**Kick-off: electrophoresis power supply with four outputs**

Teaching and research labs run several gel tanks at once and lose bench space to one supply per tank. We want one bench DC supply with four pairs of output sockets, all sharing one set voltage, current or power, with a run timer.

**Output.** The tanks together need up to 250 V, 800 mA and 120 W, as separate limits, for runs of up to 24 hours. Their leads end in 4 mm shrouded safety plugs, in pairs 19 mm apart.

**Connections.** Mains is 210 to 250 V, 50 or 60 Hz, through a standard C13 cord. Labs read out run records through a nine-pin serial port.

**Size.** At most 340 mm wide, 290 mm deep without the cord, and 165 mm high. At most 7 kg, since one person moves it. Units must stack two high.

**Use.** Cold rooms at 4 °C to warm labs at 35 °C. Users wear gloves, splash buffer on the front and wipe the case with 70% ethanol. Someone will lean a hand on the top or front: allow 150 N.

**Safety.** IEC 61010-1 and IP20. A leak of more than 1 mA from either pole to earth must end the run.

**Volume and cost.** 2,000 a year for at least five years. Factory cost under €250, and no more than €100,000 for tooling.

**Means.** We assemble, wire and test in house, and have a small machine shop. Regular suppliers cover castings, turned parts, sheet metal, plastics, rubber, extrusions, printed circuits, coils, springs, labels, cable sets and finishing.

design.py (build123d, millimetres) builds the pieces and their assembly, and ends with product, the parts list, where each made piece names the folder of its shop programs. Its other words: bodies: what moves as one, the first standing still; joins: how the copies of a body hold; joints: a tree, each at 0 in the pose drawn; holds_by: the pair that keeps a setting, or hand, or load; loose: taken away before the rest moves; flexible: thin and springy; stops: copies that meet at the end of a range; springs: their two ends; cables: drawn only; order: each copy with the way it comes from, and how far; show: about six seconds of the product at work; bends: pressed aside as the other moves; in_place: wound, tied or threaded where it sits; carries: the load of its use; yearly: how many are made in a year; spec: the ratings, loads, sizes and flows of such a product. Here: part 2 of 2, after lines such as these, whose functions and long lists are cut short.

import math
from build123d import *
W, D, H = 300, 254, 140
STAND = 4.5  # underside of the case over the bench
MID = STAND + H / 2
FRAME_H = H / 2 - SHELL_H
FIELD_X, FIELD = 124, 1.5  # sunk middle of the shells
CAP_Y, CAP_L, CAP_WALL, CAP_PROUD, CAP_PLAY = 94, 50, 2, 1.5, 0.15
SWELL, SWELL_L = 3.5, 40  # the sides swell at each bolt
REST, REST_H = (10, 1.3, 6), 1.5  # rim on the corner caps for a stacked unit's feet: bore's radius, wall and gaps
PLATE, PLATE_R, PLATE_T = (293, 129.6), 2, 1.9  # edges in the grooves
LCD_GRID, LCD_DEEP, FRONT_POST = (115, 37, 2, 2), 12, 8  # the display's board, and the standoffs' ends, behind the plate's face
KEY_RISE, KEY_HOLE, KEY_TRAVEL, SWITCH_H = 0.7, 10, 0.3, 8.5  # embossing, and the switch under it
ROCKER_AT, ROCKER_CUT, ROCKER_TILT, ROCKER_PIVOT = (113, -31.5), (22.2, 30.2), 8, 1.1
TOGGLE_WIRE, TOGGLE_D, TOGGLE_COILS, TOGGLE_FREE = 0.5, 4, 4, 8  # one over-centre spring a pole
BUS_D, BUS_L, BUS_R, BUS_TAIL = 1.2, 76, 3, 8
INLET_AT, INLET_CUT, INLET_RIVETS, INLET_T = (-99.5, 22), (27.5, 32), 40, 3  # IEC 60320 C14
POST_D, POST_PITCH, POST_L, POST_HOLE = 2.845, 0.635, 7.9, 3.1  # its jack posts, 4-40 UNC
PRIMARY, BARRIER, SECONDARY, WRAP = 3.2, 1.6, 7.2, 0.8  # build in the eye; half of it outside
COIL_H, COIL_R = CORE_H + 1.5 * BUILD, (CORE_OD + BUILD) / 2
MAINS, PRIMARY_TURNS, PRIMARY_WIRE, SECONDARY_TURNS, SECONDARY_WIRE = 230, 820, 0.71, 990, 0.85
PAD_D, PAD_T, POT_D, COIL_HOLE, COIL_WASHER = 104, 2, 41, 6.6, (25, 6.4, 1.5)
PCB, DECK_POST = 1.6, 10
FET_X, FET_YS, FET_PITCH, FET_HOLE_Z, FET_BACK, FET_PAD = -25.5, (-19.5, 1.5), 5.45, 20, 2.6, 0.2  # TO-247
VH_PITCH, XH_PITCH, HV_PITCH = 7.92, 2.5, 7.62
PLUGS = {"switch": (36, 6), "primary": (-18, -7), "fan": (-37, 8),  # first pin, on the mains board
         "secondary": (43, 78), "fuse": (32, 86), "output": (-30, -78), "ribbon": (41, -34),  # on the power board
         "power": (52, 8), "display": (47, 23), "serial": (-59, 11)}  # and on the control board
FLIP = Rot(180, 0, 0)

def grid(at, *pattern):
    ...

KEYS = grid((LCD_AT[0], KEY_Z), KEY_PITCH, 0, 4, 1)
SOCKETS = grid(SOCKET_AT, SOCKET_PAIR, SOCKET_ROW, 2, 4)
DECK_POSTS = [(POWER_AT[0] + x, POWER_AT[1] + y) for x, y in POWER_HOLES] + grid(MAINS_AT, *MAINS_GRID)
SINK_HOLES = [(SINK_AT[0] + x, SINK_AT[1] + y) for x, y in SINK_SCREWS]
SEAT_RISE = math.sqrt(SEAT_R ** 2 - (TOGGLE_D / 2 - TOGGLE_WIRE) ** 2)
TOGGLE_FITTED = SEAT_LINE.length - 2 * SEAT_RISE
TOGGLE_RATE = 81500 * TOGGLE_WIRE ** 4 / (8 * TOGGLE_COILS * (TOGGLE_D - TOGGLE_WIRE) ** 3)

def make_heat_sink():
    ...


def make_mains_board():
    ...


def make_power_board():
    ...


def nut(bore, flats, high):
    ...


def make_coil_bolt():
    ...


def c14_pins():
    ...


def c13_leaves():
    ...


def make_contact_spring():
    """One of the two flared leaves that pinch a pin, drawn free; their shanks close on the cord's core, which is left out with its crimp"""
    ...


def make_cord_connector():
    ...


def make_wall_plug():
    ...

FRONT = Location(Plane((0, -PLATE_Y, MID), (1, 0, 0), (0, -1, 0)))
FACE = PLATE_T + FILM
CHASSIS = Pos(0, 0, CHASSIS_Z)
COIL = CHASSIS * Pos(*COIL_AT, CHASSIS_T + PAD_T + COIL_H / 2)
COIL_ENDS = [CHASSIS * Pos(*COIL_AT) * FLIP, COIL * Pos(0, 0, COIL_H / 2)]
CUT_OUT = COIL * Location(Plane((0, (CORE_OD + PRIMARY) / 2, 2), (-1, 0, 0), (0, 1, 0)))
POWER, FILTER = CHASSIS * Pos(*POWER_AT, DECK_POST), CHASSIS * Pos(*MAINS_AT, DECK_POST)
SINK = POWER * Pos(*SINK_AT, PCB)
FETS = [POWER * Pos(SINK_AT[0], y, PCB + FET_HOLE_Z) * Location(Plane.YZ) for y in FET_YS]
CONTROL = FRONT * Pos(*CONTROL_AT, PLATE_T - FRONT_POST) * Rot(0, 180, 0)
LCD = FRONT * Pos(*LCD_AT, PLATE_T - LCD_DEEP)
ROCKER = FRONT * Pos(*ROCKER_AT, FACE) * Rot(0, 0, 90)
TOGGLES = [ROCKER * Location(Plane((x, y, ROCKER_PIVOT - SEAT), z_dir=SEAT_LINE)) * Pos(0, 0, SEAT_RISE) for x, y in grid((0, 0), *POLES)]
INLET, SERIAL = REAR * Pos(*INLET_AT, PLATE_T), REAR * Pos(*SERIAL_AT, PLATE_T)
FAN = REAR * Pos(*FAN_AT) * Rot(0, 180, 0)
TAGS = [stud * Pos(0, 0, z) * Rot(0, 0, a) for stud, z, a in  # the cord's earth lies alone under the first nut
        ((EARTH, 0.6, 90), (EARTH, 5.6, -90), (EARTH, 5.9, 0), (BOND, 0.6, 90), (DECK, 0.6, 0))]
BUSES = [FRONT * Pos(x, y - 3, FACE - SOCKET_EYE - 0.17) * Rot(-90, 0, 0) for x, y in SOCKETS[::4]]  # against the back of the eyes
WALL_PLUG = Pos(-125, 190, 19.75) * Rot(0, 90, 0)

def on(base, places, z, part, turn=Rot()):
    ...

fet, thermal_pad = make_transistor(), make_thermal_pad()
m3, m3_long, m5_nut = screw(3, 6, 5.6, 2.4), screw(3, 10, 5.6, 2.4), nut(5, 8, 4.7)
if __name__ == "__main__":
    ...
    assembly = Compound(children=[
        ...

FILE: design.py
        COIL_ENDS[0] * Pos(0, 0, COIL_WASHER[2]) * make_coil_bolt(),  # Coil bolt-1
        COIL_ENDS[1] * Pos(0, 0, COIL_WASHER[2]) * nut(6, 10, 7),  # Coil nut-1
        FILTER * make_mains_board(),  # Mains board-1
        POWER * make_power_board(),  # Power board-1
        *on(CHASSIS, DECK_POSTS, DECK_POST + PCB, m3),  # Board screw
        SINK * make_heat_sink(),  # Heat sink-1
        *on(POWER, SINK_HOLES, 0, m3, FLIP),  # Sink screw
        *[place * thermal_pad for place in FETS],  # Thermal pad
        *on(POWER, [(FET_X, y) for y in FET_YS], PCB, fet),  # Transistor
        *[place * Pos(0, 0, FET_PAD + 5) * m3_long for place in FETS],  # Transistor screw
        INLET * Pos(0, 0, INLET_T) * make_cord_connector(),  # Cord connector-1
        *[INLET * Pos(0, 0, INLET_T) * place * make_contact_spring() for place in c13_leaves()],  # Contact spring
        WALL_PLUG * make_wall_plug(),  # Wall plug-1
    ])


def copies(name, count, first=1):
    return [f"{name}-{k}" for k in range(first, first + count)]


def spot(place, x=0, y=0, z=0):
    return [round(v, 2) for v in (place * Pos(x, y, z)).position]


def made(name, material, finish):
    return {name: {"folder": name.lower().replace(" ", "_"), "material": material, "finish": finish}}


def thread(male, d, pitch, start, end):
    return [{"male": male, "d": d, "pitch": pitch, "from": [0, 0, start], "to": [0, 0, end]}]


def put(names, way, travel):
    return {"put": names.split(", ") if isinstance(names, str) else names, "from": way, "travel": travel}


def wire(d, colour, *stations):
    return {"d": d, "finish": f"{colour} plastic", "through": [s if isinstance(s[0], str) else ["case", *s] for s in stations]}


def act(name, joint, grip, at, by, *curve, source="worked"):
    return {"act": name, "joint": joint, "from": curve[0][0], "to": curve[-1][0], "grip": grip, "at": at, "hold": "Shell-1", "by": by, "curve": list(curve), "source": source}


def pin(board, plug, dx=0, dy=0):
    return spot(board, PLUGS[plug][0] + dx, PLUGS[plug][1] + dy, PCB)


ABOVE, BELOW, AHEAD, BEHIND, RIGHT, LEFT = [0, 0, 1], [0, 0, -1], [0, -1, 0], [0, 1, 0], [1, 0, 0], [-1, 0, 0]
LIVE, NEUTRAL, GROUND = [(spot(INLET, x, y, -32), AHEAD) for x, y in c14_pins()]
EYES = [spot(tag, 13, 0, 0.3) for tag in TAGS]
GREY, BLUE = "#d4d5c8 plastic", "#4a6fa5 plastic"
FUSE_LEGS = [spot(CUT_OUT, x, -5.1, 1.35) for x in (-2.25, 2.25)]
SOCKET = "4 mm safety socket, M12 x 1 with a flat against turning, 24 A, 1000 V"
DISPLAY = "character or graphic LCD module 1602 large, 16 x 2, 122 x 44, 5 V"
MAINS_SWITCH = ("rocker switch 32 x 25, cut-out 30.2 x 22.2, 2-pole, 16 A, complete with a compression spring a pole: "
                f"wire {TOGGLE_WIRE}, {TOGGLE_COILS} active coils, free length {TOGGLE_FREE}, {TOGGLE_RATE:.1f} N/mm")
CONNECTOR = "IEC C13 connector, 10 A, moulded on the mains cord"
KEY_SWITCH = "tactile switch 12 x 12 x 8.5, through-hole, 1.3 N"
BLOWER = "axial fan 60 x 60 x 25, 12 V, 38 m3/h"
TOGGLE_SPRINGS, CONTACT_SPRINGS = copies("Toggle spring", 2), copies("Contact spring", 6)
PIN_GRIPS = [[leaf, "Mains inlet-1"] for leaf in CONTACT_SPRINGS]

product = {
    "name": "Electrophoresis power supply, four outputs",
    "yearly": 2000,
    "pieces": {
        **made("Shell", "ABS V0", GREY),
        **made("Side frame", "ABS V0", GREY),
        **made("Corner cap", "ABS", BLUE),
        **made("Foot cap", "ABS", BLUE),
        **made("Front plate", "aluminium 5052-H32", "aluminium"),
        **made("Rear plate", "aluminium 5052-H32", "aluminium"),
        **made("Overlay", "PET", "#dcddd2 plastic"),
        **made("Window", "PC", "clear"),
        **made("Chassis", "galvanised steel DX51D", "zinc steel"),
        **made("Coil pad", "rubber EPDM", "black rubber"),
        **made("Transformer core", "grain-oriented electrical steel", "steel"),
        **made("Primary winding", "copper winding", "copper"),
        **made("Barrier", "insulation winding", "#e0c040 plastic"),
        **made("Secondary winding", "copper winding", "copper"),
        **made("Outer wrap", "insulation winding", "#e0c040 plastic"),
        **made("Potted centre", "cast polyurethane", "black plastic"),
        **made("Heat sink", "aluminium 6063-T6", "aluminium"),
        **made("Bus", "copper", "tin"),
        **made("Mains board", "FR4", "green"),
        **made("Power board", "FR4", "green"),
        **made("Control board", "FR4", "green"),
        **{name: {"bought": SOCKET, "material": "pa6", "finish": colour, "grams": 2.3, "threads": thread(True, 12, 1, -22, 0)}
           for name, colour in (("Red socket", "#c8201e plastic"), ("Black socket", "black plastic"))},
        "Socket contact": {"bought": SOCKET, "material": "brass, nickel-plated", "finish": "nickel", "grams": 2},
        "Socket nut": {"bought": SOCKET, "material": "brass, nickel-plated", "finish": "nickel", "grams": 1.5, "threads": thread(False, 12, 1, -5, -2)},
        "Display board": {"bought": DISPLAY, "material": "glass-filled epoxy board", "finish": "green", "grams": 17},
        "Display bezel": {"bought": DISPLAY, "material": "mild steel", "finish": "black", "grams": 12},
        "Display screen": {"bought": DISPLAY, "material": "glass and acrylic light guide", "finish": "#a8b4dc plastic, lit", "grams": 31},
        "Mains switch": {"bought": MAINS_SWITCH, "material": "pa66", "finish": "black plastic", "grams": 11.4},
        "Rocker": {"bought": MAINS_SWITCH, "material": "pa66", "finish": "black plastic", "grams": 3.9},
        "Toggle spring": {"bought": MAINS_SWITCH, "material": "spring steel", "finish": "steel", "grams": 0.1},
        "Key switch": {"bought": KEY_SWITCH, "material": "pa6", "finish": "black plastic", "grams": 0.9},
        "Key button": {"bought": KEY_SWITCH, "material": "pom", "finish": "grey plastic", "grams": 0.2},
        # Its drawer holds a T4A fuse in the live pole; the flange is riveted
        "Mains inlet": {"bought": "IEC appliance inlet C14, 10 A, with fuse, screwed, 4.8 mm tabs", "material": "pa6", "finish": "black plastic", "grams": 18},
        "Cord connector": {"bought": CONNECTOR, "material": "pvc", "finish": "black plastic", "grams": 30.2},
        "Contact spring": {"bought": CONNECTOR, "material": "phosphor bronze", "finish": "bronze", "grams": 0.8, "flexible": True},
        "Wall plug": {"bought": "mains plug CEE 7/7, 10 A, moulded on a cord 3 x 0.75 mm2", "material": "pvc", "finish": "black plastic", "grams": 50},
        "Serial plug": {"bought": "D-sub DE-9 panel plug, solder cups", "material": "steel, tinned", "finish": "nickel", "grams": 6},
        "Fan frame": {"bought": BLOWER, "material": "pbt, glass-filled", "finish": "black plastic", "grams": 38},
        "Fan rotor": {"bought": BLOWER, "material": "pbt, glass-filled", "finish": "black plastic", "grams": 26},
        "Fan guard": {"bought": "wire finger guard for a 60 mm fan", "material": "steel", "finish": "chrome", "grams": 9},
        "Transistor": {"bought": "MOSFET C3M0280090D, 900 V, TO-247", "material": "epoxy", "finish": "black plastic", "grams": 6},
        "Isolator": {"bought": "reinforced digital isolator with its own isolated supply, 4 channels, 5 kV, 600 V working, wide SOIC-16", "material": "epoxy", "finish": "black plastic", "grams": 0.4},
        "Thermal fuse": {"bought": "thermal fuse 125 C, 3 A, 250 V, radial, insulated case", "material": "pbt", "finish": "white plastic", "grams": 0.4},
        "Coil washer": {"bought": "large or penny washer M6, 25 x 1.5, zinc steel", "material": "mild steel", "finish": "zinc steel", "grams": 5.4},
        "Thermal pad": {"bought": "insulating thermal pad for TO-247, 4 kV", "material": "silicone", "finish": "grey rubber", "grams": 0.2},
        "Earth screw": {"bought": "slotted cheese head screw ISO 1207 M5 x 16, brass", "material": "brass", "finish": "brass", "grams": 3.7, "threads": thread(True, 5, 0.8, 0, -16)},
        "Earth tag": {"bought": "solder tag M5, straight", "material": "brass, tinned", "finish": "tinned", "grams": 0.2},
        "Toothed washer": {"bought": "toothed lock washer DIN 6798 A M5", "material": "spring steel", "finish": "zinc steel", "grams": 0.3},
        "Jack post": {"bought": "D-sub jack post 4-40 UNC, 4.8 + 7.9", "material": "brass", "finish": "nickel", "grams": 1, "threads": thread(True, POST_D, POST_PITCH, 0, -POST_L)},
        "Post washer": {"bought": "toothed lock washer No. 4", "material": "spring steel", "finish": "zinc steel", "grams": 0.05},
        "Post nut": {"bought": "hexagon nut 4-40 UNC, small pattern", "material": "brass", "finish": "nickel", "grams": 0.2, "threads": thread(False, POST_D, POST_PITCH, 0, 1.6)},
        "Rivet": {"bought": "blind rivet 3.2 x 8, countersunk, aluminium, grip 3.5 to 5", "material": "aluminium AlMg3.5", "finish": "aluminium", "grams": 0.4},
        # The logic floats with the output, so nylon keeps the display off the earthed plate
        "Display screw": {"bought": "pan head screw M3 x 10, nylon", "material": "pa66", "finish": "white plastic", "grams": 0.1, "threads": thread(True, 3, 0.5, 0, -10)},
        **{name: {"bought": "ISO7045 M3x6"} for name in ("Control screw", "Rear screw", "Board screw", "Sink screw")},
        **{name: {"bought": size} for name, size in {
            "Rubber foot": "FOOT 20x3", "Insert": "INSERT M5x10", "Case washer": "ISO7089 M5", "Case bolt": "ISO4762 M5x110",
            "Long standoff": "STANDOFF M3x10", "Short standoff": "STANDOFF M3x8", "Earth stud": "STUD M5x12", "Earth nut": "ISO4032 M5",
            "Fan screw": "ISO7045 M4x16", "Fan nut": "ISO10511 M4", "Clinch nut": "CLINCH M3",
            "Chassis screw": "TAPPING 4.2x13", "Coil bolt": "ISO4017 M6x80", "Coil nut": "ISO7040 M6",
            "Transistor screw": "ISO7045 M3x10"}.items()},
    },
    "bodies": {"case": [], "rocker": ["Rocker-1"], "rotor": ["Fan rotor-1"], "connector": ["Cord connector-1", *CONTACT_SPRINGS],
               **{f"button {k}": [f"Key button-{k}"] for k in range(1, 5)}},
    "joins": [
        *[[cap, "Shell-2", "snap"] for cap in copies("Corner cap", 4)],
        *[[cap, "Shell-1", "snap"] for cap in copies("Foot cap", 4)],
        *[[f"Rubber foot-{k}", f"Foot cap-{cap}", "glue"] for k, cap in enumerate((4, 3, 1, 2), 1)],
        *[[insert, "Shell-1", "press"] for insert in copies("Insert", 4)],
        *[[post, "Front plate-1", "press"] for post in copies("Short standoff", 10) + ["Earth stud-1"]],
        *[[post, "Chassis-1", "press"] for post in copies("Long standoff", 9) + copies("Clinch nut", 4) + ["Earth stud-2"]],
        *[[plate, shell, "press"] for plate in ("Front plate-1", "Rear plate-1") for shell in copies("Shell", 2)],  # between the crush ribs
        ["Overlay-1", "Front plate-1", "glue"], ["Window-1", "Overlay-1", "glue"], ["Mains switch-1", "Front plate-1", "snap"],
        *[[f"Socket contact-{k + 1}", f"Bus-{k // 4 + 1}", "solder"] for k in range(8)],
        *[[switch, "Control board-1", "solder"] for switch in copies("Key switch", 4)],
        ["Isolator-1", "Control board-1", "solder"],
        *[[fet, "Power board-1", "solder"] for fet in copies("Transistor", 2)],
        *[[rivet, piece, "stake"] for rivet in copies("Rivet", 2) for piece in ("Rear plate-1", "Mains inlet-1")],
        ["Primary winding-1", "Transformer core-1", "glue"], ["Barrier-1", "Primary winding-1", "glue"], ["Secondary winding-1", "Barrier-1", "glue"],
        ["Outer wrap-1", "Secondary winding-1", "glue"], ["Thermal fuse-1", "Primary winding-1", "glue"], ["Potted centre-1", "Outer wrap-1", "glue"],
    ],
    "joints": [  # the rocker stands at on, and its toggle springs hold it past centre against either stop
        {"name": "mains", "type": "hinge", "on": "case", "moves": "rocker", "at": spot(ROCKER, z=ROCKER_PIVOT), "axis": RIGHT, "range": [0, 2 * ROCKER_TILT], "holds_by": ["Rocker-1", "Mains switch-1"]},
        {"name": "fan", "type": "hinge", "on": "case", "moves": "rotor", "at": spot(FAN), "axis": AHEAD},
        {"name": "cord", "type": "slide", "on": "case", "moves": "connector", "at": spot(INLET), "axis": BEHIND, "range": [0, 20], "loose": True, "holds_by": PIN_GRIPS[0]},
        *[{"name": f"key {k}", "type": "slide", "on": "case", "moves": f"button {k}", "at": spot(FRONT, *at), "axis": BEHIND, "range": [0, KEY_TRAVEL]} for k, at in enumerate(KEYS, 1)],
    ],
    "stops": [{"joint": "mains", "at": end, "between": ["Rocker-1", "Mains switch-1"]} for end in (0, 2 * ROCKER_TILT)],
    "springs": [{"copy": spring, "from": ["case", spot(place, z=-SEAT_RISE)], "to": ["rocker", spot(place, z=TOGGLE_FITTED + SEAT_RISE)]}
                for spring, place in zip(TOGGLE_SPRINGS, TOGGLES)],  # each end swivels about the centre of its ball seat
    "bends": PIN_GRIPS,
    "cables": [  # ribbons and other cables of several cores are drawn round, and ties, plugs and insulated push-ons left out
        wire(6.5, "black", ["connector", spot(INLET, 0, 5, INLET_T + 50), BEHIND], ([50, 250, 3.3], LEFT), (spot(WALL_PLUG, z=57.5), LEFT)),
        wire(2.3, "brown", LIVE, ([131, 0, 80], AHEAD), (spot(ROCKER, 0, -5.5, -26), AHEAD)),
        wire(2.3, "blue", NEUTRAL, ([127, 0, 84], AHEAD), (spot(ROCKER, 0, 5.5, -26), AHEAD)),
        *[wire(2.3, colour, (spot(ROCKER, 10, 5.5 * s, -26), BEHIND), ([125 - 2 * s, 0, 62], BEHIND), ([102, 70 - 2 * s, 66], BEHIND), (pin(FILTER, "switch", dy=dy), BELOW))
          for s, dy, colour in ((-1, 0, "brown"), (1, -VH_PITCH, "blue"))],
        # the transformer's leads are sleeved, and the live one passes the thermal fuse
        wire(3, "brown", (pin(FILTER, "primary"), ABOVE), ([42, 53, 62], RIGHT), (FUSE_LEGS[0], AHEAD)),
        wire(1.2, "brown", (FUSE_LEGS[1], BELOW), (spot(CUT_OUT, 0, -7), AHEAD)),
        wire(3, "blue", (pin(FILTER, "primary", dy=-VH_PITCH), ABOVE), ([40, 50, 54], RIGHT), (spot(CUT_OUT, 3, -5.5), AHEAD)),
        wire(2.3, "yellow green", GROUND, (EYES[0], BEHIND)),
        wire(2.3, "yellow green", (EYES[1], AHEAD), ([90, 0, 115], AHEAD), (EYES[3], AHEAD)),
        wire(2.3, "yellow green", (EYES[2], AHEAD), ([16, 60, 90], AHEAD), (EYES[4], BELOW)),
        *[wire(3, "red", (spot(COIL, 0, WRAP / 2 - COIL_R, 2 * s), AHEAD), ([25, -74, 78 + 2 * s], LEFT), ([-6, 0, 82 + 2 * s], BEHIND),
               (pin(POWER, "secondary", dy=dy), BELOW)) for s, dy in ((1, 0), (-1, -HV_PITCH))],
        *[wire(2.5, colour, (pin(POWER, "output", dy=dy), ABOVE), (spot(bus, 0, BUS_TAIL, BUS_L), AHEAD)) for colour, dy, bus in zip(("red", "black"), (0, -HV_PITCH), BUSES)],
        *[wire(1.2, colour, (spot(FAN, dx, -30, 1), BELOW), ([-70, 117 + dx, 60], RIGHT), ([-5, 117 + dx, 60], RIGHT),
               (pin(FILTER, "fan", dy=dy), BELOW)) for colour, dx, dy in (("red", -0.6, 0), ("black", 0.6, -XH_PITCH))],
        wire(4, "grey", (pin(POWER, "ribbon"), ABOVE), (pin(CONTROL, "power"), AHEAD)),
        wire(4, "grey", (pin(CONTROL, "display", dx=-17.78), BEHIND), (spot(LCD, -32, 19.5, -PCB), AHEAD)),
        # the serial cable is sleeved, and tied to the deck's edge
        wire(4, "grey", (pin(CONTROL, "serial"), BEHIND), ([121, -50, 31], BEHIND), ([121, 50, 31], BEHIND), (spot(SERIAL, 0, 1.42, -9), BEHIND)),
    ],
    "order": [
        {"group": "control", "steps": [{"put": ["Control board-1"]}, put("Isolator-1", BEHIND, 15), put(copies("Key switch", 4) + copies("Key button", 4), AHEAD, 15)]},
        {"group": "front", "steps": [
            {"put": ["Front plate-1"]}, put(copies("Short standoff", 10) + ["Earth stud-1"], AHEAD, 15),
            put("Overlay-1", AHEAD, 5), put("Window-1", BEHIND, 15),
            put(copies("Red socket", 4) + copies("Black socket", 4) + copies("Socket contact", 8), AHEAD, 35), put(copies("Socket nut", 8), BEHIND, 35),
            put(copies("Bus", 2), ABOVE, 120), put(["Mains switch-1", "Rocker-1", *TOGGLE_SPRINGS], AHEAD, 30),
            put("Display board-1, Display bezel-1, Display screen-1", BEHIND, 40), put(copies("Display screw", 4), BEHIND, 30),
            put("@control", BEHIND, 40), put(copies("Control screw", 6), BEHIND, 30),
            *[put(name, BEHIND, 35) for name in ("Toothed washer-3", "Earth tag-4", "Earth nut-3")]]},
        {"group": "rear", "steps": [
            {"put": ["Rear plate-1"]}, put("Mains inlet-1, Earth screw-1, Serial plug-1, Fan guard-1", BEHIND, 40),
            {"put": copies("Rivet", 2), "in_place": "opened"},  # pushed in straight from outside and then set
            *[put(name, AHEAD, 35) for name in ("Toothed washer-1", "Earth tag-1", "Earth nut-1", "Earth tag-2", "Earth tag-3", "Toothed washer-2", "Earth nut-2")],
            put(copies("Jack post", 2), BEHIND, 15), put(copies("Post washer", 2), AHEAD, 35), put(copies("Post nut", 2), AHEAD, 35),
            put("Fan frame-1, Fan rotor-1", AHEAD, 35),
            *[put(f"Fan nut-{k}", [-x, 0, z], 20) for k, (x, z) in enumerate(grid((0, 0), 2, 2, 2, 2), 1)], put(copies("Fan screw", 4), BEHIND, 20)]},
        {"group": "transformer", "steps": [
            {"put": ["Transformer core-1"]}, {"put": ["Primary winding-1"], "in_place": "wound"}, put("Thermal fuse-1", BEHIND, 10),
            *[{"put": [name], "in_place": "wound"} for name in ("Barrier-1", "Secondary winding-1", "Outer wrap-1")], {"put": ["Potted centre-1"], "in_place": "poured"}]},
        {"group": "power", "steps": [
            {"put": ["Power board-1"]}, put("Heat sink-1", ABOVE, 10), put(copies("Sink screw", 2), BELOW, 10), put(copies("Thermal pad", 2), RIGHT, 10),
            put(copies("Transistor", 2), ABOVE, 45), put(copies("Transistor screw", 2), RIGHT, 15)]},
        {"group": "chassis", "steps": [
            {"put": ["Chassis-1"]}, put(copies("Clinch nut", 4), AHEAD, 10), put(copies("Long standoff", 9) + ["Earth stud-2"], BELOW, 25),
            *[put(name, ABOVE, 15) for name in ("Toothed washer-4", "Earth tag-5", "Earth nut-4")], put("Coil washer-1", BELOW, 20), put("Coil bolt-1", BELOW, 95),
            *[put(name, ABOVE, 80) for name in ("Coil pad-1", "@transformer", "Coil washer-2", "Coil nut-1", "Mains board-1", "@power")],
            put(copies("Board screw", 9), ABOVE, 70), put("@rear", BEHIND, 40), put(copies("Rear screw", 4), BEHIND, 15)]},
        {"put": ["Shell-1"]}, put(copies("Insert", 4), BELOW, 30), put(copies("Foot cap", 4), BELOW, 30), put(copies("Rubber foot", 4), BELOW, 5),
        put("@chassis", ABOVE, 40), put(copies("Chassis screw", 6), ABOVE, 130), put("@front", ABOVE, 140),
        put(copies("Side frame", 2), ABOVE, 120), put(copies("Side frame", 2, 3), ABOVE, 75), put("Shell-2", ABOVE, 30),
        put(copies("Case washer", 4), ABOVE, 25), put(copies("Case bolt", 4), ABOVE, 130), put(copies("Corner cap", 4), ABOVE, 30),
        put(["Cord connector-1", *CONTACT_SPRINGS], BEHIND, 25), put("Wall plug-1", ABOVE, 10),  # both come moulded on one cord
    ],
    "carries": [{"on": copies("Corner cap", 4), "newtons": 61}],  # a second unit stacked on it
    "show": [{"move": {"mains": 2 * ROCKER_TILT}, "seconds": 0.7}, {"move": {"mains": 0}, "seconds": 0.7}, {"light": True, "seconds": 0.6},
             *[{"move": {f"key {k}": depth}, "seconds": 0.15} for k in range(1, 5) for depth in (KEY_TRAVEL, 0)],
             {"move": {"fan": 1440}, "seconds": 3, "steady": True}],
    "spec": {
        "size": [W + 2 * SWELL, None, STAND + H + CAP_PROUD + REST_H], "grams": 6200, "volts": MAINS, "watts": 200, "ip": 20, "range_c": [0, 40],
        "wetted": [], "meets": ["water", "ethanol"], "mates": [["Socket contact-1", "4 mm socket"]],
        # a hand leans on the top, or on the front, for a moment
        "loads": [{"on": "Shell-2", "newtons": 150, "way": BELOW, "at": [0, 0, STAND + H - FIELD]}, {"on": "Front plate-1", "newtons": 150, "way": BEHIND, "at": spot(FRONT, z=PLATE_T)}],
        "acts": [
            {"act": "lift", "mate": "bench", "from": 0, "to": 50, "grip": "Side frame-1", "at": [W / 2, 0, MID - FRAME_H / 2], "by": ["weight"],
             "curve": [[0, 0], [1, 61], [50, 61]], "source": "worked"},
            act("plug in the mains cord", "cord", "Cord connector-1", spot(INLET, 15, 5, 15), PIN_GRIPS,
                [20, 0], [10, 0], [7.5, 17], [7, 8], [4.5, 41], [4, 24], [0.3, 24], [0, 40]),
            {"act": "plug in a lead", "mate": "4 mm plug", "from": 0, "to": 19, "grip": "Red socket-1", "at": spot(FRONT, *SOCKETS[0], FACE), "hold": "Shell-1",
             "by": ["the plug's lantern spring"], "curve": [[0, 0], [4, 2], [8, 12], [12, 8], [19, 8]], "source": "estimated"},
            act("switch on", "mains", "Rocker-1", spot(ROCKER, 10, 0, 4), [["Rocker-1", "Mains switch-1"], *TOGGLE_SPRINGS], [2 * ROCKER_TILT, 0], [15.8, 7], [ROCKER_TILT, 1.5], [0.2, -4.3], [0, 0]),
            act("key press", "key 1", "Key button-1", spot(FRONT, *KEYS[0], PLATE_T - FRONT_POST + SWITCH_H), ["snap dome of the bought switch", "embossed film over it"], [0, 0.7], [0.18, 3.3], [0.25, 3], [KEY_TRAVEL, 3.8], source="estimated"),
            act("switch off", "mains", "Rocker-1", spot(ROCKER, -10, 0, 6), [["Rocker-1", "Mains switch-1"], *TOGGLE_SPRINGS], [0, 0], [0.2, 6.5], [ROCKER_TILT, 1.4], [15.8, -4], [2 * ROCKER_TILT, 0]),
            {"act": "pull out a lead", "mate": "4 mm plug", "from": 19, "to": 0, "grip": "Red socket-1", "at": spot(FRONT, *SOCKETS[0], FACE), "hold": "Shell-1",
             "by": ["the plug's lantern spring"], "curve": [[19, 10], [17, 8], [8, 8], [4, 0], [0, 0]], "source": "estimated"}]},
}
